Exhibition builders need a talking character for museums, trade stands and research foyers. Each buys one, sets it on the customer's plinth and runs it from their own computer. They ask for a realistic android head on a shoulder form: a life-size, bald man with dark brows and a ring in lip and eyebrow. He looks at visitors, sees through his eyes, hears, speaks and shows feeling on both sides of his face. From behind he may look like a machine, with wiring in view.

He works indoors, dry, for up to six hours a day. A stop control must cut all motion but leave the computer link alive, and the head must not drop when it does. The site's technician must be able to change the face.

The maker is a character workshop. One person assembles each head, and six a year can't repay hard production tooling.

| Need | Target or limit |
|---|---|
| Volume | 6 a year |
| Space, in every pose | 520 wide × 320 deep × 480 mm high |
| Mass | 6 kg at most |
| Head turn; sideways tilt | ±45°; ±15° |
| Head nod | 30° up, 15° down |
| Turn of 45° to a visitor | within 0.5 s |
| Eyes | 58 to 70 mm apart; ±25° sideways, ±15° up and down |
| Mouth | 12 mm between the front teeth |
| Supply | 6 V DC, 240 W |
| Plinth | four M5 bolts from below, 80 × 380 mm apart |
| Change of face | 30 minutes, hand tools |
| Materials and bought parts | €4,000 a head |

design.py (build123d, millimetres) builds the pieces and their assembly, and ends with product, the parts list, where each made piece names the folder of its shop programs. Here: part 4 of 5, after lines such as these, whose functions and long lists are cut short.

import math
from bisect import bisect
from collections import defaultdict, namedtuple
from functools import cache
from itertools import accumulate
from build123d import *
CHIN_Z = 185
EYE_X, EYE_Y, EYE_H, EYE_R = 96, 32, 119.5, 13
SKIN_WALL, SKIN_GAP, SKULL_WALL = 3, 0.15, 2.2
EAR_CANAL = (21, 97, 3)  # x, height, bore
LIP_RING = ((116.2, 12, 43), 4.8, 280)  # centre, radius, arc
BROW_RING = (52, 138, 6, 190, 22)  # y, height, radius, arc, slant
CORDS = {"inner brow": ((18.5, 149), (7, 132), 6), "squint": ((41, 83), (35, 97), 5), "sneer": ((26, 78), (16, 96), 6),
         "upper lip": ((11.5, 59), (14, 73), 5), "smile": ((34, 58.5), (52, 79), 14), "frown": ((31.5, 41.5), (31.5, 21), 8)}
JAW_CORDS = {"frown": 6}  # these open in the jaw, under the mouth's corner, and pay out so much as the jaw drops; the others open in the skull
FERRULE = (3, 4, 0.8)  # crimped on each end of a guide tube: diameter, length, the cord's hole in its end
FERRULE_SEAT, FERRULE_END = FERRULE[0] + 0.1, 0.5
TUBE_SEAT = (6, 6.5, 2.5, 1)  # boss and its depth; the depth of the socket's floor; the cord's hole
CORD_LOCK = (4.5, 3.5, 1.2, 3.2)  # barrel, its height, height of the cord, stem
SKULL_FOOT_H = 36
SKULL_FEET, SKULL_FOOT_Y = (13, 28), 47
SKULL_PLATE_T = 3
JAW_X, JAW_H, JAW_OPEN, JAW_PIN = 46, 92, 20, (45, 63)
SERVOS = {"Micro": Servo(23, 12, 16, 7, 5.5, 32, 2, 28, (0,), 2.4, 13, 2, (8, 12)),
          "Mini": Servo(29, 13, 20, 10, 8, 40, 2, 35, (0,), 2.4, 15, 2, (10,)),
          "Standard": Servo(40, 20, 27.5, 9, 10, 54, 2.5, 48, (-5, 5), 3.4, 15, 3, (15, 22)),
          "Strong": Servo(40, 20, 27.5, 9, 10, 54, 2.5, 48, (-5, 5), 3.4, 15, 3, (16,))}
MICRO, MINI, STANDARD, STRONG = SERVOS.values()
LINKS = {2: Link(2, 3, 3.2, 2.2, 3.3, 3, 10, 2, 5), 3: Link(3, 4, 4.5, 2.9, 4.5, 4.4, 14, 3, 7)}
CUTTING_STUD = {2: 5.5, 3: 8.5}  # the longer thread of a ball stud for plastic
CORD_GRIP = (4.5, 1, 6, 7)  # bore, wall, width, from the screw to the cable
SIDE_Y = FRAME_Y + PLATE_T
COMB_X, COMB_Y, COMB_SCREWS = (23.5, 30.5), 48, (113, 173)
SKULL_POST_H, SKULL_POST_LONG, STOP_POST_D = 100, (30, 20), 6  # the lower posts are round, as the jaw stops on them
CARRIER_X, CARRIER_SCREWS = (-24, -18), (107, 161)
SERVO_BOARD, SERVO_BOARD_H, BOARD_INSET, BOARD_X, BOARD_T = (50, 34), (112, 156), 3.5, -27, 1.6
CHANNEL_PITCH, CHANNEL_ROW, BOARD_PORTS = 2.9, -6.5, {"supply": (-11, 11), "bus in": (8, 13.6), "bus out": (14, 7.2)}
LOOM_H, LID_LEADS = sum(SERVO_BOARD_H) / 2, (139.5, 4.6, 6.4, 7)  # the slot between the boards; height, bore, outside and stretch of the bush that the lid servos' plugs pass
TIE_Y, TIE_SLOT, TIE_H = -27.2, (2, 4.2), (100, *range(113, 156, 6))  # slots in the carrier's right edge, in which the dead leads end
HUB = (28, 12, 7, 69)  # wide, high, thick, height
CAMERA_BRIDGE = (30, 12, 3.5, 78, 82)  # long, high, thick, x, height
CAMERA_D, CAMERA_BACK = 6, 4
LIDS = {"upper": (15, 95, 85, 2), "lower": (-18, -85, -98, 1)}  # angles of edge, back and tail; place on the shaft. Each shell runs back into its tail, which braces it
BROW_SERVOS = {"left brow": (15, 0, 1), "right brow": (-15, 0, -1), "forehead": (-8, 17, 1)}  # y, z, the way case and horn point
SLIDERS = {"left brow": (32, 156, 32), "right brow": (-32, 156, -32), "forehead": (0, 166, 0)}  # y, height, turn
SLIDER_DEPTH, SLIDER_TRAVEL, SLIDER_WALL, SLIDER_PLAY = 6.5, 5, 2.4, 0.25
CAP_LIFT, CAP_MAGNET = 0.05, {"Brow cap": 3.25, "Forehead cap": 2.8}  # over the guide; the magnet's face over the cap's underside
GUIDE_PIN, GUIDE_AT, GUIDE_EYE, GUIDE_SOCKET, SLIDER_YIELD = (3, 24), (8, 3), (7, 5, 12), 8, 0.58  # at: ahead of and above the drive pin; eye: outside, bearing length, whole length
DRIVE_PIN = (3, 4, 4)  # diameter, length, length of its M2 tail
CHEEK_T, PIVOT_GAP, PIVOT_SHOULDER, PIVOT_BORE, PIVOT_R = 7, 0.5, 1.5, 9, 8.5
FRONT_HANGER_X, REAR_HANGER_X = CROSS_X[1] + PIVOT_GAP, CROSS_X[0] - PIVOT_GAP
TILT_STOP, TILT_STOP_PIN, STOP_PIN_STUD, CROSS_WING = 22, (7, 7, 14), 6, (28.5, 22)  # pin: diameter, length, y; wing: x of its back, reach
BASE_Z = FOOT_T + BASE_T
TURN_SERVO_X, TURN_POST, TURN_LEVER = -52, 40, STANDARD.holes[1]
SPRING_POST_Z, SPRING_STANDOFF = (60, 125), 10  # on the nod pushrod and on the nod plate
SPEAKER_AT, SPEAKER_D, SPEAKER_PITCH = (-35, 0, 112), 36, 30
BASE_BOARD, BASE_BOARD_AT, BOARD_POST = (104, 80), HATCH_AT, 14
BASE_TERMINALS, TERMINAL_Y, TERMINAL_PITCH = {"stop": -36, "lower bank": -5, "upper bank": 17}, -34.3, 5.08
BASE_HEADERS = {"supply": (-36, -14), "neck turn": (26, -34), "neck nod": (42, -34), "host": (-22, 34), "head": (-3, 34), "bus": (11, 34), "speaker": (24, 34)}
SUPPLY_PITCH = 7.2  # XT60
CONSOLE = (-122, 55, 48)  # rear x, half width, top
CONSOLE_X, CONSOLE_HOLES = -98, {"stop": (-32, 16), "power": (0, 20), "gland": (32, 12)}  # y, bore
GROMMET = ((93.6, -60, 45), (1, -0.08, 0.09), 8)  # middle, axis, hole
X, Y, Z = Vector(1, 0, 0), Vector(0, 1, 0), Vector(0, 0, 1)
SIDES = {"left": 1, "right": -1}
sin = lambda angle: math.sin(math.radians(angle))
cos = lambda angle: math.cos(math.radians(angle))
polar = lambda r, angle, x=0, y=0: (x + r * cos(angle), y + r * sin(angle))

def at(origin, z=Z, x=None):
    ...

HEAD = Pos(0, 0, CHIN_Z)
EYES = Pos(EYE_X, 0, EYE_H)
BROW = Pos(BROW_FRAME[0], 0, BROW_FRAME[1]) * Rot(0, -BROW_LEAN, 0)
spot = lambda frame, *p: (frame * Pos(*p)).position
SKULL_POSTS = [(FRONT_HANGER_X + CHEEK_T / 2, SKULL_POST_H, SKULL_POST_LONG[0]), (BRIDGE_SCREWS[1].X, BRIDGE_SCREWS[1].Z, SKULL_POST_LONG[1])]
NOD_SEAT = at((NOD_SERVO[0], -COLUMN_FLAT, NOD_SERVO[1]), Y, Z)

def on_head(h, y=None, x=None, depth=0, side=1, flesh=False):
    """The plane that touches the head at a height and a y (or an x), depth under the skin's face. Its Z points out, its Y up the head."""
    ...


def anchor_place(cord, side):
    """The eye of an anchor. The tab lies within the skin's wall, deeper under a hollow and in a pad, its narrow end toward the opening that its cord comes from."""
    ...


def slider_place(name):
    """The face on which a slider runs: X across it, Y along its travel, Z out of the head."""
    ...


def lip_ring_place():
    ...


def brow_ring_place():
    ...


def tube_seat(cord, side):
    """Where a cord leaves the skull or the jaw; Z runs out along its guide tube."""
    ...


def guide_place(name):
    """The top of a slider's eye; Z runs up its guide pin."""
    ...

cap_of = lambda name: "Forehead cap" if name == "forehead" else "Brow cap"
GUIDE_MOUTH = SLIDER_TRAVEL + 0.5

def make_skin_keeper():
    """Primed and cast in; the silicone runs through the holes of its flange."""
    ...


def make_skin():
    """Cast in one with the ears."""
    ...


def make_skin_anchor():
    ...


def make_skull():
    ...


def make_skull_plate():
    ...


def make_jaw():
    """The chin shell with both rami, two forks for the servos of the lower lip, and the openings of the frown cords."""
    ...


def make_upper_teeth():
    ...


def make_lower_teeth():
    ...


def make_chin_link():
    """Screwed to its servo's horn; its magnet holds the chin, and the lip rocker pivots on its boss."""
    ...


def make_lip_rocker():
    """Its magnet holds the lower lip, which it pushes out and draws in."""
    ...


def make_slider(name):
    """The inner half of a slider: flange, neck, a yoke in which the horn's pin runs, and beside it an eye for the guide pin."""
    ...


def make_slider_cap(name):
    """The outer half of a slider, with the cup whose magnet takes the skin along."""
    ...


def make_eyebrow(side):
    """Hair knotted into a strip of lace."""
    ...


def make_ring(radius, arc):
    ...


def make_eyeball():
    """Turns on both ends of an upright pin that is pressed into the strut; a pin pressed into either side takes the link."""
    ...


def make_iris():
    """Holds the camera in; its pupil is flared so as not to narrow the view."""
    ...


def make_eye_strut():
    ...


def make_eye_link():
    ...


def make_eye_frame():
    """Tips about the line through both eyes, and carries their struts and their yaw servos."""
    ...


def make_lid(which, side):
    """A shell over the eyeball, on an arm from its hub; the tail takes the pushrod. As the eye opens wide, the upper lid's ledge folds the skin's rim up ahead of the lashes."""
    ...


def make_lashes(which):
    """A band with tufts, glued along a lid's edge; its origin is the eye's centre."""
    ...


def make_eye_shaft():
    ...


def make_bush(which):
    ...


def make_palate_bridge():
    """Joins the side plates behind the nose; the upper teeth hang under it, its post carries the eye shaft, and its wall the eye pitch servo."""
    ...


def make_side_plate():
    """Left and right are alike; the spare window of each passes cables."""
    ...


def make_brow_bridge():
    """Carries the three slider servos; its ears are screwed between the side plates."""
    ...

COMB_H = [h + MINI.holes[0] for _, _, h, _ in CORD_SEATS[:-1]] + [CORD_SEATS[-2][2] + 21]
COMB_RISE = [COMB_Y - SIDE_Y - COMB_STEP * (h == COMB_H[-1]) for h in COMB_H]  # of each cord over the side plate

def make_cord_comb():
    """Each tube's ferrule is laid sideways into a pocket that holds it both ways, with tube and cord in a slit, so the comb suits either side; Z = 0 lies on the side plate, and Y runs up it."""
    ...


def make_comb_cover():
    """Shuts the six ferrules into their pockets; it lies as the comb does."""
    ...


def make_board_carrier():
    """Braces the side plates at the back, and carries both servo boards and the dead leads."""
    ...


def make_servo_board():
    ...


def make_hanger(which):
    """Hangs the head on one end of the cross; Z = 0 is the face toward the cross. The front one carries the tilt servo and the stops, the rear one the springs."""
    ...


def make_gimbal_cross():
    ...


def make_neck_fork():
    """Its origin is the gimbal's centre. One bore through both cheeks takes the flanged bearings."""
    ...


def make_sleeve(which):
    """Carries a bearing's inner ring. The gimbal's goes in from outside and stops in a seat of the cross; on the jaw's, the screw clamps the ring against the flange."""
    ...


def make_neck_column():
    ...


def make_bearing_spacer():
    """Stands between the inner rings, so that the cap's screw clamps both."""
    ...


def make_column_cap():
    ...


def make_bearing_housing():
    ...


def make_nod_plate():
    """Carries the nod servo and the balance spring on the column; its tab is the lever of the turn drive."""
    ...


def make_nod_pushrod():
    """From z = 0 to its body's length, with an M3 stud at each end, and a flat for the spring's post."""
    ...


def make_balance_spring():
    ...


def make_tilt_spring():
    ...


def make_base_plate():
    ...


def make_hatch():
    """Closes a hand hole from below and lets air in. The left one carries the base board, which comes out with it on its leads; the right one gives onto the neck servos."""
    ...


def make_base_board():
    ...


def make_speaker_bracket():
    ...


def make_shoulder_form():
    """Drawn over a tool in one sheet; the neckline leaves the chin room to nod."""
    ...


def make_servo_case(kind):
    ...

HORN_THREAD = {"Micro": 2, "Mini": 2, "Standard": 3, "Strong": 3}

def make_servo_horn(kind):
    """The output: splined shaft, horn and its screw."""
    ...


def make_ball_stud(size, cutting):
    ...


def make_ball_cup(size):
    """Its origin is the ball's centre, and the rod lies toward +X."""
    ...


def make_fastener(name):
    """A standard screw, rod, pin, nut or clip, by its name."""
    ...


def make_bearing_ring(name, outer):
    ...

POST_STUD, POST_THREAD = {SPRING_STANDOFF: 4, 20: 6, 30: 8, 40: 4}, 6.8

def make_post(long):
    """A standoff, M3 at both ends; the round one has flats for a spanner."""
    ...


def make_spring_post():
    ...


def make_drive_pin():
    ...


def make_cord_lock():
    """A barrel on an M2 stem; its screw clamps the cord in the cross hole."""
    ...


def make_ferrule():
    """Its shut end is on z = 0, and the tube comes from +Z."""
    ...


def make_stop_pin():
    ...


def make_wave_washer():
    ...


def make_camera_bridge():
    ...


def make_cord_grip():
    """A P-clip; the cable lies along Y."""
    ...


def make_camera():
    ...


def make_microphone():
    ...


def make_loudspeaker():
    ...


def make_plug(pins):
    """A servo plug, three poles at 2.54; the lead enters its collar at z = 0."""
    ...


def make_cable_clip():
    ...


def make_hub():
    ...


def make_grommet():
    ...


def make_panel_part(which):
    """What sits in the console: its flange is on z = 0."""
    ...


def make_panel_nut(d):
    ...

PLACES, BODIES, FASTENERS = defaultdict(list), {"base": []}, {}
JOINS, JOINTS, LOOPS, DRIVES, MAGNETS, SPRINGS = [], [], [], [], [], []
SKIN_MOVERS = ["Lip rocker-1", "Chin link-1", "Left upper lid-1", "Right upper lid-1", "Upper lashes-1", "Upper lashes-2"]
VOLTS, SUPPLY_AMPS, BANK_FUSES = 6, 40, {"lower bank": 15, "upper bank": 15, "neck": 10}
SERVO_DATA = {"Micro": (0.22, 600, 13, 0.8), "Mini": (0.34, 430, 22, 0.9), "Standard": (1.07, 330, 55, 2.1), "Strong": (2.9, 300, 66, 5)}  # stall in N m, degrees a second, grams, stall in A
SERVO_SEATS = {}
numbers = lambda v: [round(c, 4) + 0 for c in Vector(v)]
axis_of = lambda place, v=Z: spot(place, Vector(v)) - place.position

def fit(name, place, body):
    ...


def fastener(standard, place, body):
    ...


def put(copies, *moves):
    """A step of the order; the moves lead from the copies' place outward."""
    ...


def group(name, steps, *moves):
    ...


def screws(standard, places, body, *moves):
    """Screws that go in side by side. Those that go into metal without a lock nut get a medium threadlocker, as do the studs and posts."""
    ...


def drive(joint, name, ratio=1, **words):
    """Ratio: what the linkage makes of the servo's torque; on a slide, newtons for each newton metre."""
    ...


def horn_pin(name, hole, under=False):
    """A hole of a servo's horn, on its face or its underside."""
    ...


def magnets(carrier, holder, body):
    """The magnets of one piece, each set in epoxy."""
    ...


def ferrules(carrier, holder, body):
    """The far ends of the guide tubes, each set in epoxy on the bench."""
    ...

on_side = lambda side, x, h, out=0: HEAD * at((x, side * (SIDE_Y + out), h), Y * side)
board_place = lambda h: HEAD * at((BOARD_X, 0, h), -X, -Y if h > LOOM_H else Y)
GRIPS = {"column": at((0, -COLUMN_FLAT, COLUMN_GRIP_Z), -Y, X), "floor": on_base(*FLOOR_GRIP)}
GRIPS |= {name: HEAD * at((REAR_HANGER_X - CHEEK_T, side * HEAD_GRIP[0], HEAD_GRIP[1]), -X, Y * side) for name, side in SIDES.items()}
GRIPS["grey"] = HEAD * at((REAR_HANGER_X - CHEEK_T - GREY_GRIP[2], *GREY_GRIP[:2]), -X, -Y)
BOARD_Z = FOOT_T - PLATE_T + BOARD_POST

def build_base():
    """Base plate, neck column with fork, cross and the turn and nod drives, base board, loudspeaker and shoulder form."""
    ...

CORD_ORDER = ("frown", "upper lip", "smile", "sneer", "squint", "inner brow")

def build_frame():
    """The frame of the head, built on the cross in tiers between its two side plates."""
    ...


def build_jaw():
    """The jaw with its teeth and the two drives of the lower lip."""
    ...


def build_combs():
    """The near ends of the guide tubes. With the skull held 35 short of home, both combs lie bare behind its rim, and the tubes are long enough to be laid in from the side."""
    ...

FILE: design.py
def build_skull():
    """The skull with its guide tubes, sliders and microphones, and the plates under its walls."""
    steps = [put(fit("Skull", HEAD, "head"))] + magnets("Skull", "Skull-1", "head") + ferrules("Skull", "Skull-1", "head")
    for name in SLIDERS:
        place, body = HEAD * slider_place(name), name + " slider"
        inner, cap = fit(f"{name.capitalize()} slider", place, body), fit(cap_of(name), place * Pos(0, 0, CAP_LIFT), body)
        pin = fastener("ISO2338 {}x{}".format(*GUIDE_PIN), HEAD * guide_place(name) * Pos(0, 0, GUIDE_MOUTH + GUIDE_SOCKET - GUIDE_PIN[1]), "head")
        steps += [put(inner, axis_of(place) * -6, X * -60), put(pin, axis_of(BROW) * -32, X * -60), put(cap, axis_of(place) * 12)] + magnets(name, cap, body)
        JOINS.extend([[inner, cap, "glue"], [pin, "Skull-1", "glue"]])  # the pin passes the eye dry, and meets the epoxy in its socket
        JOINTS.append({"name": name, "type": "slide", "on": "head", "moves": body, "at": numbers(place.position), "axis": numbers(axis_of(place, Y)), "range": [-SLIDER_TRAVEL, SLIDER_TRAVEL]})
        LOOPS.append({"between": [body, name + " horn"], "type": "slot", "along": [0, 1, 0], "at": numbers(spot(horn_pin(name, MINI.holes[0]), 0, 0, 2)), "axis": numbers(axis_of(BROW, X))})
        drive(name, name, SLIDER_YIELD * 1000 / MINI.holes[0], speed=70)
    for side in (1, -1):
        microphone = fit("Microphone", HEAD * at((EAR_CANAL[0], side * 65, EAR_CANAL[1]), Y * side), "head")
        steps += [put(microphone, Y * side * 12)]
        JOINS.append([microphone, "Skull-1", "glue"])
    steps = group("skull", steps, axis_of(BROW, X) * 4.5, X * 150)
    steps += [screws("ISO7380 M3x8", [on_side(side, x, h, long + 2) for x, h, long in SKULL_POSTS], "head") for side in (1, -1)]
    under = SKULL_FOOT_H - SKULL_PLATE_T
    plates = [fit("Skull plate", HEAD * Pos(0, side * SKULL_FOOT_Y, under), "head") for side in (1, -1)]
    return steps + [put(plates, Z * -10), screws("TAPPING 2.9x9.5", [HEAD * at((x, side * SKULL_FOOT_Y, under), -Z) for x in SKULL_FEET for side in (1, -1)], "head")]


def build_face():
    """The skin with its anchors and keepers, then hair and rings. With the cord locks open it peels off whole, and its cords draw out of their tubes."""
    skin, anchors = fit("Skin", HEAD, "head"), [fit("Skin anchor", HEAD * anchor_place(cord, side), "head") for side in (1, -1) for cord in CORDS]
    JOINS.extend([[skin, anchor, "overmould"] for anchor in anchors] + [[skin, "Skull-1", "snap"]])
    keepers = [fit("Skin keeper", place, body) for _, place, body in MAGNETS]
    for keeper, (magnet, _, body) in zip(keepers, MAGNETS):
        JOINS.append([keeper, magnet, "magnet"])
        if body in ("head", "jaw"):
            JOINS.append([skin, keeper, "overmould"])
    steps = group("skin", [put(skin), put(anchors + keepers, X * -30)], X * 160)
    for name, side in SIDES.items():
        brow = fit(f"{name.title()} eyebrow", HEAD, "head")
        steps += [put(brow, axis_of(slider_place(name + " brow")) * 15)]
        JOINS.append([brow, skin, "glue"])  # with RTV silicone adhesive, which runs through the lace
        for which in LIDS:
            lashes = fit(f"{which.title()} lashes", HEAD * EYES * Pos(0, side * EYE_Y, 0), f"{name} {which} lid")
            steps += [put(lashes, X * 20)]
            JOINS.append([lashes, f"{name.title()} {which} lid-1", "glue"])
    rings = [fit("Lip ring", HEAD * lip_ring_place(), "jaw"), fit("Brow ring", HEAD * brow_ring_place(), "head")]
    JOINS.extend([ring_, skin, "glue"] for ring_ in rings)
    return steps + [{"put": [ring_], "in_place": "opened"} for ring_ in rings]


def build_bridges():
    """The USB bridge of each eye's camera, on foam tape under that eye."""
    bridges = {side: fit("Camera bridge", on_side(side, *CAMERA_BRIDGE[3:]), "head") for side in (-1, 1)}
    JOINS.extend([bridge, f"Side plate-{number}", "glue"] for number, bridge in enumerate(bridges.values(), 1))
    return [put(bridge, Y * side * 15) for side, bridge in bridges.items()]


def build():
    return build_base() + build_frame() + build_jaw() + build_bridges() + build_combs() + build_skull() + build_face()


# ================================================================ Harness and cords; points are x, y and the height from the chin
LEAD_D, FINE_D, POWER_D, SUPPLY_D, CORD_D, TUBE_D, GREY_D = 1.2, 0.8, 2, 3.7, 0.5, 1.6, 4.5
SLACK_Z = 86  # the leads of the base board arch this high, so that it can be drawn out through its hatch
WIRE = {"black": "black rubber", "red": "#c8443c rubber", "yellow": "#cbb93e rubber", "orange": "#d9892e rubber", "white": "#e6e6e6 rubber", "grey": "#8d9196 rubber",
        "cord": "white nylon cord", "tube": "white PTFE tube"}
# The channels of each servo board in its own order, a row to each resettable fuse: the lower board's run from right to left, the upper board's back. None is a free one.
CHANNELS = ([(None, "right frown", "right upper lip"), ("right eye", "eye pitch", "lower lip"), (None, "jaw", None), ("neck tilt",), ("chin", "left eye", None), ("left upper lip", "left frown", None)],
            [("left smile", "left sneer", "left squint"), ("left inner brow", "left lower lid", "left upper lid"), ("left brow", "forehead", "right brow"), (None,),
             ("right upper lid", "right lower lid", "right inner brow"), ("right squint", "right sneer", "right smile")])
BRANCH_FUSES = {"Micro": 3, "Mini": 3, "Standard": 3, "Strong": 5}  # amperes ahead of a servo's lead; the strong ones have leads of 0.5 mm2
# slot, colours, plug, the way it is turned, and the line down to the plug's end
SPARES = [(7, ("black", "red", "yellow"), "Servo plug", -15, [(-45, -25, 134), (-60, -33, 102), (-69, -42, 79), (-70, -44, 54), (-65, -44, 37), (-60, -44, 18), (-63, -44, 3)]),
          (6, ("yellow", "black"), "Servo pin plug", 110, [(-46, -23, 134), (-58, -19, 113), (-70, -24, 97), (-73, -26, 75), (-78, -28, 54), (-81, -28, 30), (-81, -28, 14)]),
          (5, ("black", "red", "yellow"), "Servo plug", 45, [(-45, -23, 127), (-52, -20, 108), (-52, -30, 84), (-56, -36, 61), (-58, -40, 44), (-54, -42, 9), (-63, -44, -20), (-69, -44, -34)]),
          (4, ("yellow", "red", "black"), "Servo pin plug", 45, [(-41, -26, 122), (-46, -26, 104), (-43, -36, 83), (-42, -42, 65), (-44, -46, 52), (-40, -48, 28), (-37, -48, 14)]),
          (3, ("black", "yellow"), "Servo plug", 115, [(-39, -29, 117), (-45, -29, 99), (-47, -31, 81), (-35, -35, 63), (-27, -42, 36), (-21, -42, 21)]),
          (2, ("yellow", "black"), "Servo plug", 100, [(-36, -31, 111), (-41, -33, 84), (-27, -39, 68), (-21, -42, 45), (-19, -42, 15), (-22, -42, 1)])]
LEVEL_SPARE = [(-36, -24, 105), (-42, -15, 84), (-53, -12, 72), (-72, -14, 71), (-86, -16, 68), (-102, -18, 68)]  # its plug has no turn, but stands on edge
LONG_SPARE = [(-37, -25, 146), (-41, -27, 120), (-43, -31, 92), (-34, -42, 77), (-10, -54, 52), (8, -60, 32), (27, -52, 16), (34, -47, 3), (39, -43, -17), (42, -44, -30)]
TWISTED = [(-43, 9, 190), (-55, 0, 172), (-55, -12, 140), (-53, -20, 112), (-38, -25, 86)], [(-28, -33, 42), (-12, -46, 34), (8, -56, 24), (25, -50, 7), (35, -49, -12),
           (35, -51, -29), (58, -51, -43), (78, -58, -60), (89, -68, -80), (99, -68, -100), (112, -65, -119), (108, -62, -137)]
TWIST_PITCH = 22
GREY_LOOP = [(-62, -4, 37), (-81, -16, 31), (-91, -36, 16), (-88, -66, -13), (-62, -106, -45), (-28, -134, -62), (28, -160, -72), (60, -156, -78), (80, -136, -84), (90, -108, -84), (91, -88, -73),
             (84, -71, -56), (73, -64, -33), (56, -59, -11), (30, -50, 7), (10, -36, 8), (2, -22, -8), (6, -19, -30), (7, -14, -46)]
# Single cores and cord ends that hang over the chest: colour, diameter, line.
LOOSE_ENDS = [("yellow", 1.8, [(-22, -17, 44), (2, -21, 28), (22, -38, 2), (27, -47, -22), (44, -65, -44), (55, -82, -57), (66, -91, -63)]),
              ("orange", 1.6, [(-22, -16, 42), (8, -20, 26), (38, -23, -3), (54, -36, -24), (72, -45, -45), (77, -53, -56)]),
              ("white", 0.7, [(56, -23, -11), (63, -32, -34), (80, -32, -52), (86, -37, -65)]), ("white", 0.7, [(58, 16, 44), (55, 13, 10), (52, 11, -6), (47, 9, -23), (56, 6, -38)])]
UNDER_HEAD = [(-35, -25, 92), (-39, -18, 74), (-36, -17, 54)]  # the way of the loose ends from their slots
CHIN_SPARE = [(-22, -16, 46), (4, -19, 33), (24, -12, 20), (28, 1, 1), (28, 1, -13)]
# The guide tubes of the left side, from the comb to the skull or the jaw. Their bows straighten when the skull is drawn forward, and the frown's as the jaw drops.
TUBES = {"frown": [(48, 54, 114), (62, 54, 96), (64, 48, 62), (88, 31, 50)], "upper lip": [(49, 55, 124), (64, 58, 101), (89, 44, 66), (101, 28, 60)],
         "smile": [(61, 55, 147), (66, 57, 139), (57, 60, 108), (82, 47, 104)], "sneer": [(50, 50, 162), (74, 54, 142), (80, 51, 103), (82, 35, 94)],
         "squint": [(56, 47, 171), (75, 50, 161), (65, 59, 129), (76, 49, 112), (87, 36, 97)], "inner brow": [(50, 45, 191), (57, 49, 183), (55, 49, 163), (58, 44, 158), (89, 6, 162)]}


def cable(d, colour, points):
    return {"d": d, "finish": WIRE[colour], "through": [[body, [round(c, 2) for c in p], numbers(along.normalized())] for body, p, along in points]}


def laid(d, colour, corners, radius=None):
    """A cable in straight runs from corner (body, point) to corner, bent round each."""
    radius, points = radius or 3.6 * d, [(*corners[0], corners[1][1] - corners[0][1])]
    for (_, a), (body, b), (_, c) in zip(corners, corners[1:], corners[2:]):
        before, after = (b - a).normalized(), (c - b).normalized()
        cut = max(radius * math.tan(math.radians(before.get_angle(after) / 2)), d)
        cut = min(cut, (b - points[-1][1]).length - 0.2, (c - b).length * 0.62)
        points += [(body, b - before * cut, before), (body, b + after * cut, after)]
    return cable(d, colour, points + [(*corners[-1], corners[-1][1] - corners[-2][1])])


def flowing(line, start=None, end=None):
    """Gives each (body, point) of a free line its direction."""
    ways = [(c - b).normalized() + (b - a).normalized() for (_, a), (_, b), (_, c) in zip(line, line[1:], line[2:])]
    return [(*p, along.normalized()) for p, along in zip(line, [start or line[1][1] - line[0][1], *ways, end or line[-1][1] - line[-2][1]])]


def in_head(points, side=1, body="head"):
    return [(body, Vector(x, side * y, CHIN_Z + h)) for x, y, h in points]


def draped(points):
    """What lies lower than the chin rests on the chest, and stays there as the head moves."""
    return [("head" if p.Z > CHIN_Z + 12 else "base", p) for _, p in in_head(points)]


in_base = lambda points, body="base": [(body, Vector(p)) for p in points]
moved = lambda line, by: [(body, p + by, *rest) for body, p, *rest in line]


def twisted(line, colours):
    """Two cores wound round a line."""
    cores, angle, across = [[], []], 0, X
    for (body, a, u), (_, b, v) in zip(line, line[1:]):
        long = (b - a).length
        steps = max(round(3 * long / TWIST_PITCH), 1)
        for t in (k / steps for k in range(steps + (b is line[-1][1]))):
            p = a * (2 * t ** 3 - 3 * t * t + 1) + b * (3 * t * t - 2 * t ** 3) + (u * (t ** 3 - 2 * t * t + t) + v * (t ** 3 - t * t)) * long
            along = ((b - a) * (6 * t - 6 * t * t) + (u * (3 * t * t - 4 * t + 1) + v * (3 * t * t - 2 * t)) * long).normalized()
            across = (across - along * across.dot(along)).normalized()
            for core, sign in zip(cores, (1, -1)):
                out = (across * cos(angle) + along.cross(across) * sin(angle)) * (sign * POWER_D / 2)
                core.append((body, p + out, along + along.cross(out) * (math.tau / TWIST_PITCH)))
            angle += 360 * long / steps / TWIST_PITCH
    return zip(colours, cores)


def lead_way(name):
    """From a servo's case to the channel between the side plates."""
    kind, seat, body, _, _ = SERVO_SEATS[name]
    s, side = SERVOS[kind], -1 if name.startswith("right") or name == "lower lip" else 1
    leave = lambda u, out=6: [(body, spot(seat, u, 0, -s.below - k)) for k in (0, out)]
    end = lambda u, out, z=3: [(body, spot(seat, s.offset + u * (s.long / 2 + k), 0, z - s.below)) for k in (0, out)]
    if name.endswith("inner brow"):  # over the crown, through both guides
        return end(1, 5, 12) + in_head([(20, 27, 224), (20, 37, 226), (11.5, 37, 224.5), (-1, 37, 208.5), (-13.5, 37.5, 202), (-13.5, 37.5, 186), (-23, 35, 184), (-26, 22, 183), (-46, 10, 172)], side)
    if name.endswith("lid"):
        x, h = sum(COMB_X) / 2, LID_LEADS[0] + (0.8 if "upper" in name else -0.8)
        return end(-1, 5.2, 1.2) + in_head([(x, 45.5, h), (x, 6, h)], side)
    if name.endswith("eye"):
        return end(-1, 7, 6) + in_head([(58, 9, 135), (46, 4, 146), (28, 3, 143)], side)
    if name in BROW_SERVOS:
        return leave(0) + in_head([(30, 4, 166)], side)
    if name in ("chin", "lower lip"):
        return end(1, 7, 6) + in_head([(66, 10, 58)], side, "jaw") + in_head([(67, 10, 76), (65, 9, 107), (26, 4, 109)], side)
    if name == "eye pitch":
        return end(1, 7, 4) + in_head([(56, -20, 101), (48, -7, 110), (26, -6, 111)])
    if name == "neck tilt":
        return leave(22) + in_head([(66, 8, 109), (26, 1, 112)])
    return leave(16 if kind == "Mini" else 10, 7)


def on_skull(cord, side):
    """Where a cord lies between its opening and its anchor; a stiff nylon monofilament, it is knotted to the anchor, fed down its tube, and clamped in the horn's lock with the face at rest."""
    a, b = (on_head(h, y).origin for y, h in CORDS[cord][1::-1])
    count = math.ceil((b - a).length / 12)
    for t in [2.5 / (b - a).length] + [k / count for k in range(1, count)]:
        p = a + (b - a) * t
        yield spot(HEAD, on_head(p.Z, depth=SKIN_WALL - 0.2, side=side, **({"x": p.X} if abs(b.X - a.X) > abs(b.Y - a.Y) else {"y": p.Y})).origin)


def cord_end(cord, side):
    """The way of a tube into its ferrule in the skull or the jaw, and that of its cord from there to the well of its anchor."""
    seat, body = HEAD * tube_seat(cord, side), "jaw" if cord in JAW_CORDS else "head"
    mouth = [(body, spot(seat, 0, 0, -depth)) for depth in (TUBE_SEAT[1] + 6, TUBE_SEAT[2] + FERRULE_END)]
    return mouth, flowing(mouth[1:] + [(body, p) for p in (spot(seat, 0, 0, -0.6), *on_skull(cord, side), spot(HEAD * anchor_place(cord, side), 0, 0, -0.4))], axis_of(seat))


def harness():
    """All cables, and the steps in which the loose plugs are crimped on."""
    cables, plugs = [], []
    on_board = lambda bank, *p: ("head", spot(board_place(SERVO_BOARD_H[bank]), *p))
    port = lambda bank, name, rise, dx=0, dy=0: on_board(bank, BOARD_PORTS[name][0] + dx, BOARD_PORTS[name][1] + dy, BOARD_T + rise)
    on_base_board = lambda x, y, rise: ("base", Vector(BASE_BOARD_AT[0] + x, BASE_BOARD_AT[1] + y, BOARD_Z + BOARD_T + rise))
    header = lambda name, high=SLACK_Z - BOARD_Z: [on_base_board(*BASE_HEADERS[name], rise) for rise in (high, 8)]
    terminal = lambda name, pole: [on_base_board(BASE_TERMINALS[name] + pole * TERMINAL_PITCH / 2, TERMINAL_Y - out, 4) for out in (20, 3)]
    from_above = lambda end: [("base", Vector(end[0][1].X, end[0][1].Y, SLACK_Z))] + end
    gripped = lambda name, body, *along: [(body, spot(GRIPS[name], CORD_GRIP[3], y, CORD_GRIP[0] / 2 + CORD_GRIP[1])) for y in along]
    down_through = lambda name, body, long=7: sorted(gripped(name, body, -long, -3.5, 3.5, long), key=lambda point: -point[1].Z)

    def tied(slot, rise=0):
        return [(*p, -X) for p in in_head([(x, TIE_Y, TIE_H[slot] + rise) for x in (CARRIER_X[1] + 2, CARRIER_X[0] - 2)])]

    def spare(slot, colours, name, turn, line):
        (body, a), (_, b) = line[-2:]
        up, across = (a - b).normalized(), Z if turn is None else Vector(cos(turn), sin(turn), 0)
        across = (across - up * across.dot(up)).normalized()
        plugs.append(put(fit(name, at(a, up, across), body), up * -4))
        free = flowing([tied(slot)[1][:2]] + line[:-1], end=-up)[1:]
        for k, colour in enumerate(colours):
            aside = LEAD_D * (k - (len(colours) - 1) / 2)
            cables.append(cable(LEAD_D, colour, tied(slot, aside) + moved(free, across * aside)))

    for bank, rows in enumerate(CHANNELS):
        for k, name in enumerate(name for row in rows for name in row):
            if name:
                pin = [on_board(bank, (k - 7.5) * CHANNEL_PITCH, CHANNEL_ROW, BOARD_T + rise) for rise in (17, 8)]
                y, h, crown = pin[0][1].Y, LOOM_H + (-1.5, 1.5)[bank], name.endswith("inner brow")
                loom = [] if crown else in_head([(-2, 0.45 * y, h), (-13, 0.5 * y, h), (BOARD_X - BOARD_T - 17, y, h)])
                way_ = lead_way(name)
                cables.append(laid(LEAD_D, ("black", "red", "yellow")[0 if crown else k % 3], way_ + loom[(way_[-1][1] - loom[0][1]).length < 9 if loom else 0:] + pin))

    hub_x = REAR_HANGER_X - CHEEK_T - HUB[2]
    for name, side in SIDES.items():
        eye = in_head([(EYE_X + u, EYE_Y - 2, EYE_H + v) for u, v in ((CAMERA_BACK, 1.9), (1.5, 3), (-9, 3))], side, name + " eye")
        down = lambda y: in_head([(-14, y, 82), (hub_x + 3, y, 82), (hub_x + 3, y, HUB[3] + HUB[1] / 2)])
        y = -6 - 3 * (side < 0)
        long, high, thick, x, h = CAMERA_BRIDGE
        out = SIDE_Y + thick / 2
        cables.append(laid(FINE_D, "black", eye + in_head([(81, 23, 122), (80, 22, 113)], side, "eye frame") + in_head([(x, out, 102), (x, out, h + high / 2)], side)))
        usb = in_head([(x - long / 2, out, h), (57, out, h), (59, out, 98), (55, 10, 104), (48, 2, 120), (20, 2, 118)], side)
        cables.append(laid(FINE_D, "black", usb + in_head([(0, y, 98)]) + down(y)))
        for colour, k in (("red", 0.5), ("black", -0.5)):
            x, h = EAR_CANAL[0], EAR_CANAL[1] + k
            cables.append(laid(FINE_D, colour, in_head([(x, 65, h), (x, 54, h), (-34, 50, 96 + k), (-40, 30, 83 + k), (hub_x + 3 + k, 12, 83 + k), (hub_x + 3 + k, 12, HUB[3] + HUB[1] / 2)], side)))
        for cord, comb_h, rise in zip(CORD_ORDER, COMB_H, COMB_RISE):
            mouth, tie = cord_end(cord, side)
            comb = in_head([(x, SIDE_Y + rise, comb_h) for x in (COMB_X[0] - 1, (sum(COMB_X) - FERRULE[1]) / 2 + FERRULE_END, COMB_X[1] + 4)], side)
            bow = [(mouth[0][0] if p.Z < CHIN_Z + JAW_H else body, p) for body, p in in_head(TUBES[cord], side)]
            tube = laid(TUBE_D, "tube", comb[1:] + bow + mouth, 7)
            ends = flowing([(f"{name} {cord} horn", spot(horn_pin(f"{name} {cord}", MINI.holes[0]), 0, 0, CORD_LOCK[2])), comb[0]], end=X)
            near, far = cable(CORD_D, "cord", ends), cable(CORD_D, "cord", tie[1:])
            cables += [tube, near | {"through": near["through"] + tube["through"] + far["through"]}]

    grommet = [("base", spot(at(*GROMMET[:2]), 0, 0, out)) for out in (0, -10)]
    pair = flowing([("head", port(1, "supply", 4, 0, 12)[1])] + in_head(TWISTED[0]) + down_through("right", "head") + draped(TWISTED[1]) + grommet, Z)
    for pole, (colour, core) in zip((-1, 1), twisted(pair, ("red", "white"))):
        floor = in_base([(72, -52, 48), (72, -32, 58), (80, -8, 24)]) + gripped("floor", "base", -8, -3.5, 3.5, 8) + in_base([(74, 60, 20), (62, 112, 46), (42, 110, SLACK_Z), (24, 68, 66)])
        inside = flowing([core[-1][:2]] + moved(floor, X * pole) + terminal("upper bank", pole), end=Y)
        cables.append(cable(POWER_D, colour, [(*port(1, "supply", 4, pole * TERMINAL_PITCH / 2, 3), Z)] + core[1:] + inside[1:]))
    neck = in_head([(-33, 20, 84)]) + down_through("left", "head") + in_head([(-28, 23, 49), (-19, 17, 39)]) + in_head([(-10, 19, 14), (-7, 19, -22)], body="column") + in_base([(-4, 30, 122), (6, 70, 102)])
    strand = lambda angle: moved(neck, Vector(*polar(0.6 * POWER_D, angle)))
    for pole, colour in ((-1, "red"), (1, "black")):
        start, loop = [port(0, "supply", 4, pole * TERMINAL_PITCH / 2, 3)], moved(in_base([(10, 116, SLACK_Z), (6, 120, 60), (0, 84, 54), (-4, 59, 40)]), X * 1.5 * pole)
        cables.append(cable(POWER_D, colour, flowing(start + strand(180 + 60 * pole) + loop + terminal("lower bank", pole), -Z, Y)))
        socket = in_base([(CONSOLE_X, 0, CONSOLE[2] - 14), (CONSOLE_X, 0, 14), (-74, 30, 24), (-67, 70, 24), (-59, 134, 21), (-44, 140, SLACK_Z)])
        cables.append(laid(SUPPLY_D, colour, moved(socket + header("supply"), X * -pole * SUPPLY_PITCH / 2)))
        switch = in_base([(CONSOLE_X, CONSOLE_HOLES["stop"][0] + 2 * pole, z) for z in (CONSOLE[2] - 24, 14)] + [(-68 - pole, 20, 14), (-48 - pole, 104, 17), (-42 + pole, 104, SLACK_Z)])
        cables.append(laid(LEAD_D, "yellow", switch + from_above(terminal("stop", pole))))
        cables.append(laid(LEAD_D, colour, moved(in_base([(SPEAKER_AT[0], 9, 103), (SPEAKER_AT[0], 24, 101), (-8, 34, 96), (24, 110, 98), (29, 180, 80), (29, 180, 50)]) + header("speaker", 30), X * pole * 0.9)))
    cables.append(cable(POWER_D, "black", flowing([port(0, "bus in", 8), port(0, "bus in", 16, 0, 8)] + in_head([(-40, 18, 82)]) + strand(0)[1:] + in_base([(14, 130, 98), (16, 178, 76), (16, 170, 50)]) + header("bus", 20), -X, -Z)))
    cables.append(laid(LEAD_D, "black", [port(0, "bus out", 8), port(0, "bus out", 23), port(1, "bus in", 23), port(1, "bus in", 8)]))
    held = down_through("grey", "head", 5)[1:]
    grey = [("head", Vector(hub_x, held[0][1].Y, CHIN_Z + HUB[3] + 3))] + held + draped(GREY_LOOP) + down_through("column", "column", 5) + in_base([(5, -18, 106)], "column")
    grey += in_base([(-14, -32, 88), (-32, -10, 78), (-20, 28, 76), (-2, 72, 92), (2, 130, 97), (2, 165, 91), (2, 176, 71), (2, 157, 48)])
    grey = flowing(grey + header("head")[1:], -X, -Z)
    cables.append(cable(GREY_D, "grey", grey[:1] + [(*p, -Z) for p in held[:2]] + grey[4:]))
    y = CONSOLE_HOLES["gland"][0]
    cables.append(laid(5, "black", in_base([(CONSOLE_X, y, CONSOLE[2] + 22), (CONSOLE_X, y, 15), (-66, 42, 15), (-56, 84, 15), (-46, 112, SLACK_Z + 8)]) + header("host", SLACK_Z + 6 - BOARD_Z), 16))
    cables.append(laid(LEAD_D, "red", in_base([(TURN_SERVO_X, 20, BASE_Z + TURN_POST - STANDARD.below), (TURN_SERVO_X, 20, 15), (-64, 22, 15), (-62, 70, 30), (-30, 100, SLACK_Z - 10)]) + header("neck turn")))
    nod = [("column", spot(NOD_SEAT, 22, 0, -STRONG.below - out)) for out in (0, 8)]
    cables.append(laid(LEAD_D, "red", nod + in_base([(20, -62, 50), (50, -66, 20), (66, -24, 15), (66, 50, 15), (58, 100, SLACK_Z)]) + header("neck nod"), 7))

    for *lead, line in SPARES:
        spare(*lead, in_head(line))
    spare(1, ("black",), "Servo plug", None, in_head(LEVEL_SPARE))
    spare(8, ("black", "yellow"), "Servo plug", 45, in_head(LONG_SPARE[:7]) + draped(LONG_SPARE[7:]))
    spare(0, ("white",), "Sensor plug", 45, in_head(UNDER_HEAD + CHIN_SPARE[:2]) + in_head(CHIN_SPARE[2:], body="column"))
    for k, (colour, d, line) in enumerate(LOOSE_ENDS):
        if line[0][0] < 0:
            slot = tied(k, (LEAD_D + d) / 2)
            cables.append(cable(d, colour, slot + flowing([slot[1][:2]] + moved(in_head(UNDER_HEAD), X * (LEAD_D + d) * (k - 0.5)) + draped(line))[1:]))
        else:
            cables.append(cable(d, colour, flowing(in_head(line[:1]) + draped(line[1:]))))
    return cables, plugs


if __name__ == "__main__":
    order = build()
    cables, plugs = harness()
    order += plugs
    assembly = Compound(children=[
        PLACES["Base plate"][0] * make_base_plate(),  # Base plate-1
        PLACES["Bearing housing"][0] * make_bearing_housing(),  # Bearing housing-1
        *[place * make_bearing_ring("6802", False) for place in PLACES["Bearing 6802 inner"]],  # Bearing 6802 inner
        *[place * make_bearing_ring("6802", True) for place in PLACES["Bearing 6802 outer"]],  # Bearing 6802 outer
        PLACES["Bearing spacer"][0] * make_bearing_spacer(),  # Bearing spacer-1
        PLACES["Neck column"][0] * make_neck_column(),  # Neck column-1
        PLACES["Column cap"][0] * make_column_cap(),  # Column cap-1
        PLACES["Nod plate"][0] * make_nod_plate(),  # Nod plate-1
        *[place * make_servo_case("Strong") for place in PLACES["Strong servo"]],  # Strong servo
        *[place * make_servo_horn("Strong") for place in PLACES["Strong horn"]],  # Strong horn
        *[place * make_spring_post() for place in PLACES["Spring post"]],  # Spring post
        PLACES["Standoff M3x10"][0] * make_post(SPRING_STANDOFF),  # Standoff M3x10-1
        PLACES["Balance spring"][0] * make_balance_spring(),  # Balance spring-1
        *[place * make_cord_grip() for place in PLACES["Cord grip"]],  # Cord grip
        *[place * make_ball_stud(3, False) for place in PLACES["Ball stud M3"]],  # Ball stud M3
        *[place * make_ball_cup(3) for place in PLACES["Ball cup M3"]],  # Ball cup M3
        PLACES["Nod pushrod"][0] * make_nod_pushrod(),  # Nod pushrod-1
        *[place * make_post(40) for place in PLACES["Standoff M3x40"]],  # Standoff M3x40
        *[place * make_servo_case("Standard") for place in PLACES["Standard servo"]],  # Standard servo
        *[place * make_servo_horn("Standard") for place in PLACES["Standard horn"]],  # Standard horn
        PLACES["Speaker bracket"][0] * make_speaker_bracket(),  # Speaker bracket-1
        PLACES["Loudspeaker"][0] * make_loudspeaker(),  # Loudspeaker-1
        PLACES["Shoulder form"][0] * make_shoulder_form(),  # Shoulder form-1
        PLACES["Stop switch"][0] * make_panel_part("stop"),  # Stop switch-1
        PLACES["Panel nut M16"][0] * make_panel_nut(16),  # Panel nut M16-1
        PLACES["Panel nut M20"][0] * make_panel_nut(20),  # Panel nut M20-1
        PLACES["Power socket"][0] * make_panel_part("power"),  # Power socket-1
        PLACES["Cable gland"][0] * make_panel_part("gland"),  # Cable gland-1
        PLACES["Panel nut M12"][0] * make_panel_nut(12),  # Panel nut M12-1
        PLACES["Grommet"][0] * make_grommet(),  # Grommet-1
        *[place * make_hatch() for place in PLACES["Hatch"]],  # Hatch
        PLACES["Base board"][0] * make_base_board(),  # Base board-1
        PLACES["Neck fork"][0] * make_neck_fork(),  # Neck fork-1
        *[place * make_bearing_ring("F685", False) for place in PLACES["Bearing F685 inner"]],  # Bearing F685 inner
        *[place * make_bearing_ring("F685", True) for place in PLACES["Bearing F685 outer"]],  # Bearing F685 outer
        *[place * make_sleeve("gimbal") for place in PLACES["Gimbal sleeve"]],  # Gimbal sleeve
        *[place * make_side_plate() for place in PLACES["Side plate"]],  # Side plate
        *[place * make_servo_case("Mini") for place in PLACES["Mini servo"]],  # Mini servo
        *[place * make_servo_horn("Mini") for place in PLACES["Mini horn"]],  # Mini horn
        *[place * make_servo_case("Micro") for place in PLACES["Micro servo"]],  # Micro servo
        *[place * make_servo_horn("Micro") for place in PLACES["Micro horn"]],  # Micro horn
        *[place * make_cord_comb() for place in PLACES["Cord comb"]],  # Cord comb
        *[place * make_comb_cover() for place in PLACES["Comb cover"]],  # Comb cover
        *[place * make_ferrule() for place in PLACES["Tube ferrule"]],  # Tube ferrule
        *[place * make_cable_clip() for place in PLACES["Cable clip"]],  # Cable clip
        PLACES["Gimbal cross"][0] * make_gimbal_cross(),  # Gimbal cross-1
        PLACES["Front hanger"][0] * make_hanger("front"),  # Front hanger-1
        *[place * make_bearing_ring("685", False) for place in PLACES["Bearing 685 inner"]],  # Bearing 685 inner
        *[place * make_bearing_ring("685", True) for place in PLACES["Bearing 685 outer"]],  # Bearing 685 outer
        PLACES["Rear hanger"][0] * make_hanger("rear"),  # Rear hanger-1
        *[place * make_stop_pin() for place in PLACES["Stop pin"]],  # Stop pin
        *[place * make_tilt_spring() for place in PLACES["Tilt spring"]],  # Tilt spring
        *[place * make_post(30) for place in PLACES["Standoff M3x30"]],  # Standoff M3x30
        PLACES["Palate bridge"][0] * make_palate_bridge(),  # Palate bridge-1
        PLACES["Eye frame"][0] * make_eye_frame(),  # Eye frame-1
        PLACES["Eye shaft"][0] * make_eye_shaft(),  # Eye shaft-1
        PLACES["Left lower lid"][0] * make_lid("lower", 1),  # Left lower lid-1
        PLACES["Left upper lid"][0] * make_lid("upper", 1),  # Left upper lid-1
        *[place * make_eyeball() for place in PLACES["Eyeball"]],  # Eyeball
        *[place * make_camera() for place in PLACES["Camera"]],  # Camera
        *[place * make_iris() for place in PLACES["Iris"]],  # Iris
        *[place * make_eye_link() for place in PLACES["Eye link"]],  # Eye link
        *[place * make_eye_strut() for place in PLACES["Eye strut"]],  # Eye strut
        *[place * make_bush("eye") for place in PLACES["Eye bush"]],  # Eye bush
        PLACES["Right lower lid"][0] * make_lid("lower", -1),  # Right lower lid-1
        PLACES["Right upper lid"][0] * make_lid("upper", -1),  # Right upper lid-1
        *[place * make_ball_stud(2, False) for place in PLACES["Ball stud M2"]],  # Ball stud M2
        *[place * make_ball_cup(2) for place in PLACES["Ball cup M2"]],  # Ball cup M2
        *[place * make_ball_stud(2, True) for place in PLACES["Ball stud M2 for plastic"]],  # Ball stud M2 for plastic
        *[place * make_ball_cup(2) for place in PLACES["Ball cup M2 for plastic"]],  # Ball cup M2 for plastic
        PLACES["Brow bridge"][0] * make_brow_bridge(),  # Brow bridge-1
        *[place * make_drive_pin() for place in PLACES["Drive pin"]],  # Drive pin
        *[place * make_post(20) for place in PLACES["Standoff M3x20"]],  # Standoff M3x20
        PLACES["Board carrier"][0] * make_board_carrier(),  # Board carrier-1
        *[place * make_servo_board() for place in PLACES["Servo board"]],  # Servo board
        PLACES["Hub"][0] * make_hub(),  # Hub-1
        PLACES["Upper teeth"][0] * make_upper_teeth(),  # Upper teeth-1
        PLACES["Jaw"][0] * make_jaw(),  # Jaw-1
        PLACES["Chin link"][0] * make_chin_link(),  # Chin link-1
        PLACES["Lip rocker"][0] * make_lip_rocker(),  # Lip rocker-1
        PLACES["Lip bush"][0] * make_bush("lip"),  # Lip bush-1
        PLACES["Lower teeth"][0] * make_lower_teeth(),  # Lower teeth-1
        *[place * make_sleeve("jaw") for place in PLACES["Jaw sleeve"]],  # Jaw sleeve
        PLACES["Ball stud M3 for plastic"][0] * make_ball_stud(3, True),  # Ball stud M3 for plastic-1
        PLACES["Ball cup M3 for plastic"][0] * make_ball_cup(3),  # Ball cup M3 for plastic-1
        PLACES["Skull"][0] * make_skull(),  # Skull-1
        PLACES["Left brow slider"][0] * make_slider("left brow"),  # Left brow slider-1
        *[place * make_slider_cap("Brow cap") for place in PLACES["Brow cap"]],  # Brow cap
        PLACES["Right brow slider"][0] * make_slider("right brow"),  # Right brow slider-1
        PLACES["Forehead slider"][0] * make_slider("forehead"),  # Forehead slider-1
        PLACES["Forehead cap"][0] * make_slider_cap("Forehead cap"),  # Forehead cap-1
        *[place * make_microphone() for place in PLACES["Microphone"]],  # Microphone
        *[place * make_skull_plate() for place in PLACES["Skull plate"]],  # Skull plate
        PLACES["Skin"][0] * make_skin(),  # Skin-1
        *[place * make_skin_anchor() for place in PLACES["Skin anchor"]],  # Skin anchor
        *[place * make_skin_keeper() for place in PLACES["Skin keeper"]],  # Skin keeper
        *[place * make_cord_lock() for place in PLACES["Cord lock"]],  # Cord lock
        *[place * make_wave_washer() for place in PLACES["Wave washer"]],  # Wave washer
        *[place * make_camera_bridge() for place in PLACES["Camera bridge"]],  # Camera bridge
        PLACES["Left eyebrow"][0] * make_eyebrow(1),  # Left eyebrow-1
        *[place * make_lashes("upper") for place in PLACES["Upper lashes"]],  # Upper lashes
        *[place * make_lashes("lower") for place in PLACES["Lower lashes"]],  # Lower lashes
        PLACES["Right eyebrow"][0] * make_eyebrow(-1),  # Right eyebrow-1
        PLACES["Lip ring"][0] * make_ring(*LIP_RING[1:]),  # Lip ring-1
        PLACES["Brow ring"][0] * make_ring(*BROW_RING[2:4]),  # Brow ring-1

        *[place * make_plug(True) for place in PLACES["Servo pin plug"]],  # Servo pin plug
        *[place * make_plug(False) for place in PLACES["Servo plug"]],  # Servo plug
        PLACES["Sensor plug"][0] * make_plug(False),  # Sensor plug-1
        *[place * make_fastener("FOOT 20x6") for place in PLACES["Foot 20x6"]],  # Foot 20x6
        *[place * make_fastener("ISO4762 M4x10") for place in PLACES["Cap screw M4x10"]],  # Cap screw M4x10
        PLACES["Cap screw M5x14"][0] * make_fastener("ISO4762 M5x14"),  # Cap screw M5x14-1
        *[place * make_fastener("ISO7380 M4x12") for place in PLACES["Button screw M4x12"]],  # Button screw M4x12
        *[place * make_fastener("ISO7380 M3x6") for place in PLACES["Button screw M3x6"]],  # Button screw M3x6
        *[place * make_fastener("ISO7380 M3x8") for place in PLACES["Button screw M3x8"]],  # Button screw M3x8
        PLACES["Rod M3x38"][0] * make_fastener("ROD M3x38"),  # Rod M3x38-1
        *[place * make_fastener("ISO4035 M3") for place in PLACES["Thin nut M3"]],  # Thin nut M3
        *[place * make_fastener("ISO7380 M4x8") for place in PLACES["Button screw M4x8"]],  # Button screw M4x8
        *[place * make_fastener("STANDOFF M3x14") for place in PLACES["Clinch standoff M3x14"]],  # Clinch standoff M3x14
        *[place * make_fastener("ISO7380 M4x6") for place in PLACES["Button screw M4x6"]],  # Button screw M4x6
        *[place * make_fastener("ISO4762 M4x14") for place in PLACES["Cap screw M4x14"]],  # Cap screw M4x14
        *[place * make_fastener("CLINCH M3") for place in PLACES["Clinch nut M3"]],  # Clinch nut M3
        *[place * make_fastener("ISO4762 M2x4") for place in PLACES["Cap screw M2x4"]],  # Cap screw M2x4
        *[place * make_fastener("TAPPING 2.2x6.5") for place in PLACES["Tapping screw 2.2x6.5"]],  # Tapping screw 2.2x6.5
        *[place * make_fastener("ISO10511 M3") for place in PLACES["Lock nut M3"]],  # Lock nut M3
        *[place * make_fastener("ISO7380 M3x10") for place in PLACES["Button screw M3x10"]],  # Button screw M3x10
        *[place * make_fastener("MAGNET 5x2") for place in PLACES["Magnet 5x2"]],  # Magnet 5x2
        *[place * make_fastener("ISO2338 3x24") for place in PLACES["Pin 3x24"]],  # Pin 3x24
        PLACES["Rod M3x16"][0] * make_fastener("ROD M3x16"),  # Rod M3x16-1
        *[place * make_fastener("DIN6799 2.3") for place in PLACES["Clip 2.3"]],  # Clip 2.3
        *[place * make_fastener("ISO2338 2x8") for place in PLACES["Pin 2x8"]],  # Pin 2x8
        *[place * make_fastener("ISO2338 2x24") for place in PLACES["Pin 2x24"]],  # Pin 2x24
        *[place * make_fastener("TAPPING 2.2x9.5") for place in PLACES["Tapping screw 2.2x9.5"]],  # Tapping screw 2.2x9.5
        *[place * make_fastener("TAPPING 2.9x9.5") for place in PLACES["Tapping screw 2.9x9.5"]],  # Tapping screw 2.9x9.5
        *[place * make_fastener("ROD M2x56") for place in PLACES["Rod M2x56"]],  # Rod M2x56
        *[place * make_fastener("ISO4035 M2") for place in PLACES["Thin nut M2"]],  # Thin nut M2
        *[place * make_fastener("ROD M2x48") for place in PLACES["Rod M2x48"]],  # Rod M2x48
        PLACES["Rod M2x26"][0] * make_fastener("ROD M2x26"),  # Rod M2x26-1
        *[place * make_fastener("ISO4032 M2") for place in PLACES["Nut M2"]],  # Nut M2
        *[place * make_fastener("ISO4762 M2x5") for place in PLACES["Cap screw M2x5"]],  # Cap screw M2x5
        PLACES["Rod M2x21"][0] * make_fastener("ROD M2x21"),  # Rod M2x21-1
        *[place * make_fastener("ISO7380 M3x14") for place in PLACES["Button screw M3x14"]],  # Button screw M3x14
        PLACES["Rod M3x19"][0] * make_fastener("ROD M3x19"),  # Rod M3x19-1
    ])

    def made(material, finish, folder=None, **words):
        return {"folder": folder, "material": material, "finish": finish} | words

    def thread(male, d, pitch, start, end):
        return {"male": male, "d": d, "pitch": pitch, "from": list(start), "to": list(end)}

    PITCHES, SKIN_TONE, BLACK, NYLON = {2: 0.4, 3: 0.5}, "#d8a28c", "#141416 anodised aluminium", "#b9b7a2 plastic"
    pieces = {
        "Skin": made("silicone", SKIN_TONE + " rubber"), "Skin anchor": made("fabric", "white fabric"), "Skull": made("PA12", NYLON), "Skull plate": made("aluminium 5052-H32", BLACK),
        "Jaw": made("PA12", SKIN_TONE + " plastic"), "Upper teeth": made("resin", "#f0ece0 plastic"), "Lower teeth": made("resin", "#f0ece0 plastic"),
        "Chin link": made("PA12", "#3a2426 plastic"), "Lip rocker": made("PA12", "#3a2426 plastic"), "Brow cap": made("PA12", NYLON), "Forehead cap": made("PA12", NYLON),
        "Lip ring": made("stainless steel 316", "stainless steel"), "Brow ring": made("stainless steel 316", "stainless steel"),
        "Eyeball": made("resin", "#f4f2ee plastic"), "Iris": made("resin", "#5f8fba paint"), "Eye strut": made("PA12", "black plastic"), "Eye link": made("stainless steel 304", "stainless steel"),
        "Eye frame": made("PA12", "black plastic"), "Eye shaft": made("stainless steel 303", "stainless steel"), "Eye bush": made("brass C360", "brass"), "Lip bush": made("brass C360", "brass"),
        "Palate bridge": made("PA12", "black plastic"), "Side plate": made("aluminium 5052-H32", BLACK), "Brow bridge": made("aluminium 5052-H32", BLACK), "Cord comb": made("PA12", NYLON),
        "Board carrier": made("PA12", "black plastic"), "Servo board": made("FR4", "green"), "Base board": made("FR4", "green"),
        "Front hanger": made("aluminium 6061-T6", BLACK), "Rear hanger": made("aluminium 6061-T6", BLACK), "Gimbal cross": made("aluminium 6061-T6", BLACK), "Neck fork": made("aluminium 6061-T6", BLACK),
        "Gimbal sleeve": made("stainless steel 303", "stainless steel"), "Jaw sleeve": made("stainless steel 303", "stainless steel"), "Neck column": made("aluminium 6061-T6", BLACK),
        "Column cap": made("aluminium 6061-T6", "aluminium"), "Bearing spacer": made("aluminium 6061-T6", "aluminium"), "Bearing housing": made("aluminium 6061-T6", BLACK), "Nod plate": made("aluminium 5052-H32", BLACK),
        "Nod pushrod": made("aluminium 6061-T6", BLACK), "Balance spring": made("spring steel", "steel"), "Base plate": made("mild steel S235", "black paint"),
        "Speaker bracket": made("aluminium 5052-H32", BLACK), "Hatch": made("aluminium 5052-H32", BLACK), "Shoulder form": made("ABS", "#0e0e10 plastic"),
        "Skin keeper": made("stainless steel 430", "stainless steel"), "Tilt spring": made("spring steel", "steel"), "Comb cover": made("PA12", NYLON),
        "Tube ferrule": {"bought": "crimp end cap 3 x 4 for a Bowden sleeve of 1.6", "finish": "brass", "material": "brass"},
        "Stop pin": {"bought": "stop pin 7 x 7, M3, steel with a urethane sleeve", "finish": "black rubber", "material": "steel", "grams": 1, "threads": [thread(True, 3, 0.5, (0, 0, 0), (0, 0, -STOP_PIN_STUD))]},
        "Camera": {"bought": "camera head 6 mm, sensor and lens only, 640 x 480, with a lead to its bridge", "finish": "black plastic", "grams": 1},
        "Camera bridge": {"bought": "USB video bridge module 30 x 12 in a sleeve, with two sockets, 5 V 0.4 W", "finish": "black plastic", "grams": 2},
        "Cord lock": {"bought": "linkage stopper for a servo horn, M2 stem, with its clamp screw", "finish": "steel", "material": "steel", "threads": [thread(True, 2, 0.4, (0, 0, 0), (0, 0, -CORD_LOCK[3]))]},
        "Wave washer": {"bought": "wave spring washer 3.2 x 6, 1.1 free, 2 N at 0.5", "finish": "steel", "material": "spring steel", "flexible": True},
        "Microphone": {"bought": "electret microphone capsule 6 x 2.7", "finish": "aluminium", "grams": 0.3},
        "Loudspeaker": {"bought": "loudspeaker 36 mm, 8 ohm 2 W", "finish": "black plastic", "grams": 24},
        "Stop switch": {"bought": "latching stop switch 16 mm, 1 NC, 24 V 3 A", "finish": "#c0281e plastic", "grams": 18, "threads": [thread(True, 16, 1, (0, 0, 0), (0, 0, -9))]},
        "Power socket": {"bought": "keyed panel socket 20 mm, 2 poles, 45 A", "finish": "chrome", "grams": 22, "threads": [thread(True, 20, 1, (0, 0, 0), (0, 0, -9))]},
        "Cable gland": {"bought": "GLAND M12", "finish": "black plastic"},
        "Panel nut M16": {"bought": "panel nut M16 x 1", "finish": "chrome", "material": "brass", "threads": [thread(False, 16, 1, (0, 0, 0), (0, 0, 3))]},
        "Panel nut M20": {"bought": "panel nut M20 x 1", "finish": "chrome", "material": "brass", "threads": [thread(False, 20, 1, (0, 0, 0), (0, 0, 3))]},
        "Panel nut M12": {"bought": "gland nut M12 x 1.5", "finish": "black plastic", "material": "PA6", "threads": [thread(False, 12, 1.5, (0, 0, 0), (0, 0, 3))]},
        "Cable clip": {"bought": "nylon cable guide 6.4 mm, screw mount", "finish": "#c9ccd0 plastic", "material": "PA6", "grams": 0.5},
        "Cord grip": {"bought": "cord grip, nylon P-clip for 4 to 4.5 mm, M3", "finish": "black plastic", "material": "PA6", "grams": 0.3},
        "Spring post": {"bought": "grooved post for an extension spring, 5 x 12, M3", "finish": "steel", "material": "steel", "threads": [thread(True, 3, 0.5, (0, 0, 0), (0, 0, -POST_STUD[SPRING_STANDOFF]))]},
        "Drive pin": {"bought": "shoulder pin 3 x 4, M2", "finish": "steel", "material": "steel", "threads": [thread(True, 2, 0.4, (0, 0, 0), (0, 0, -DRIVE_PIN[2]))]},
        "Hub": {"bought": "USB hub module, 3 ports and 2 microphone sockets, 5 V 0.5 W", "finish": "black plastic", "grams": 6},
        "Grommet": {"bought": "grommet for a hole of 8", "finish": "black rubber", "material": "rubber"},
        "Servo plug": {"bought": "servo plug, 3 sockets at 2.54", "finish": "black plastic", "grams": 0.4},
        "Servo pin plug": {"bought": "servo plug, 3 pins at 2.54", "finish": "black plastic", "grams": 0.4},
        "Sensor plug": {"bought": "sensor plug, 3 sockets at 2.54", "finish": "#dfe3e6 plastic", "grams": 0.4}}
    pieces |= {f"{name.capitalize()} slider": made("PA12", NYLON) for name in SLIDERS}
    pieces |= {f"{name.title()} {which} lid": made("resin", "#cf9482 paint") for name in SIDES for which in LIDS}
    pieces |= {f"{name.title()} eyebrow": {"bought": f"{name} eyebrow, hair on lace", "finish": "#1d1715 plastic", "material": "felt", "grams": 0.4} for name in SIDES}
    pieces |= {f"{which.title()} lashes": {"bought": f"strip lashes, {which}", "finish": "#1d1715 plastic", "material": "felt", "grams": 0.05} for which in LIDS}
    pieces |= {name: {"bought": standard} for name, standard in FASTENERS.items()}
    pieces |= {f"Bearing {name} {ring_}": {"bought": f"BEARING {name}"} for name in ("685", "6802") for ring_ in ("inner", "outer")}
    pieces |= {f"Bearing F685 {ring_}": {"bought": "flanged ball bearing F685ZZ, 5 x 11 x 5", "material": "steel", "finish": "steel"} for ring_ in ("inner", "outer")}
    pieces |= {f"Standoff M3x{long}": {"bought": f"{'round' if long == SKULL_POST_LONG[0] else 'hexagon'} standoff M3 x {long}, male and female", "material": "brass", "finish": "brass",
                                       "threads": [thread(True, 3, 0.5, (0, 0, 0), (0, 0, -stud)), thread(False, 3, 0.5, (0, 0, long), (0, 0, long - POST_THREAD))]} for long, stud in POST_STUD.items()}
    for kind, s in SERVOS.items():
        (stall, _, grams, amps), d = SERVO_DATA[kind], HORN_THREAD[kind]
        unit = f"{kind.lower()} hobby servo {s.long} x {s.wide}, metal gears, {VOLTS} V, {stall} N m and {amps} A at stall"
        pieces[f"{kind} servo"] = {"bought": unit, "finish": "#17181a plastic", "grams": grams - 1}
        pieces[f"{kind} horn"] = {"bought": unit, "finish": "#dcdedd plastic" if s is MINI else "aluminium", "grams": 1,
                                  "threads": [thread(False, d, PITCHES[d], (r, 0, s.face), (r, 0, s.face - s.arm)) for r in s.holes if s is not MINI]}
    for size, k in LINKS.items():
        for tag, pitch, long in ((f"M{size}", PITCHES[size], k.thread), (f"M{size} for plastic", -2 * PITCHES[size], CUTTING_STUD[size])):
            pieces[f"Ball stud {tag}"] = {"bought": f"ball link {tag}", "material": "steel", "finish": "steel", "threads": [thread(True, size, pitch, (0, 0, 0), (0, 0, -long))]}
            pieces[f"Ball cup {tag}"] = {"bought": f"ball link {tag}", "material": "PA6", "finish": "black plastic", "threads": [thread(False, size, PITCHES[size], (k.long, 0, 0), (k.long - k.grip - 1.2, 0, 0))]}
    for name, entry in pieces.items():
        if "folder" in entry:
            entry["folder"] = name.lower().replace(" ", "_")

    product = {
        "name": "Android head", "yearly": 6, "pieces": {name: entry for name, entry in pieces.items() if PLACES[name]},
        "bodies": BODIES, "joins": JOINS, "joints": JOINTS, "loops": LOOPS, "drives": DRIVES, "order": order,
        # 6 V, 40 A from a bench supply, against 34.9 A with all 28 servos stalled: power socket, 4 mm2 leads, then the XT60 plug J1 of the base board.
        # Each of three banks has a fuse and after it a 16 A relay; the stop switch (J2) drops all three. The controller senses each bank's volts, and stops all servos if one fails:
        #   lower bank, 14.7 A at stall, fuse 15 A (J3, red and black of 1 mm2 up the column): lower servo board, with jaw, chin, lower lip, neck tilt, eye pitch, both eye yaws, frowns and upper lips;
        #   upper bank, 13.1 A, fuse 15 A (J4, twisted red and white of 1 mm2 through the chest's grommet): upper servo board, with lids, brows, forehead and the other eight cords;
        #   neck, 7.1 A, fuse 10 A (J5 and J6): the turn and nod servos, pulsed by the controller itself.
        # Each servo has its driver and its position sensor inside, and one lead of three cores to its channel (CHANNELS). None has a brake.
        # Every lead lies behind a resettable fuse (BRANCH_FUSES): 3 A for up to three small servos (2.7 A at stall), for the jaw or for the turn; 5 A each for tilt and nod.
        # The hanging leads and loose ends are joined to nothing.
        # 5 V, 0.25 A from a regulator on each board: the controller and both PCA9685, which the bus cable up the column joins (J9). A solder bridge on the upper board sets its address.
        # 5 V, 0.5 A from the host's USB (J7, through the gland): the grey cable (J8), gripped behind the hub and on the column, feeds the hub, which takes both cameras' bridges and both microphones.
        # 6 V, fused at 1 A ahead of the relays: stop switch and relay coils, the controller's regulator, and the amplifier with its lead (J10) to the loudspeaker.
        "cables": cables,
        "stops": [{"joint": "jaw", "at": 0, "between": ["Jaw-1", f"Standoff M3x{SKULL_POST_LONG[0]}-1"]},
                  {"joint": "neck tilt", "at": -TILT_STOP, "between": ["Stop pin-1", "Gimbal cross-1"]}, {"joint": "neck tilt", "at": TILT_STOP, "between": ["Stop pin-2", "Gimbal cross-1"]}],
        "slings": [["Skin-1", "head", "jaw"]], "bends": [["Right eyebrow-1", "Brow ring-1"]] + [["Skin-1", copy] for copy in SKIN_MOVERS],
        "springs": SPRINGS,
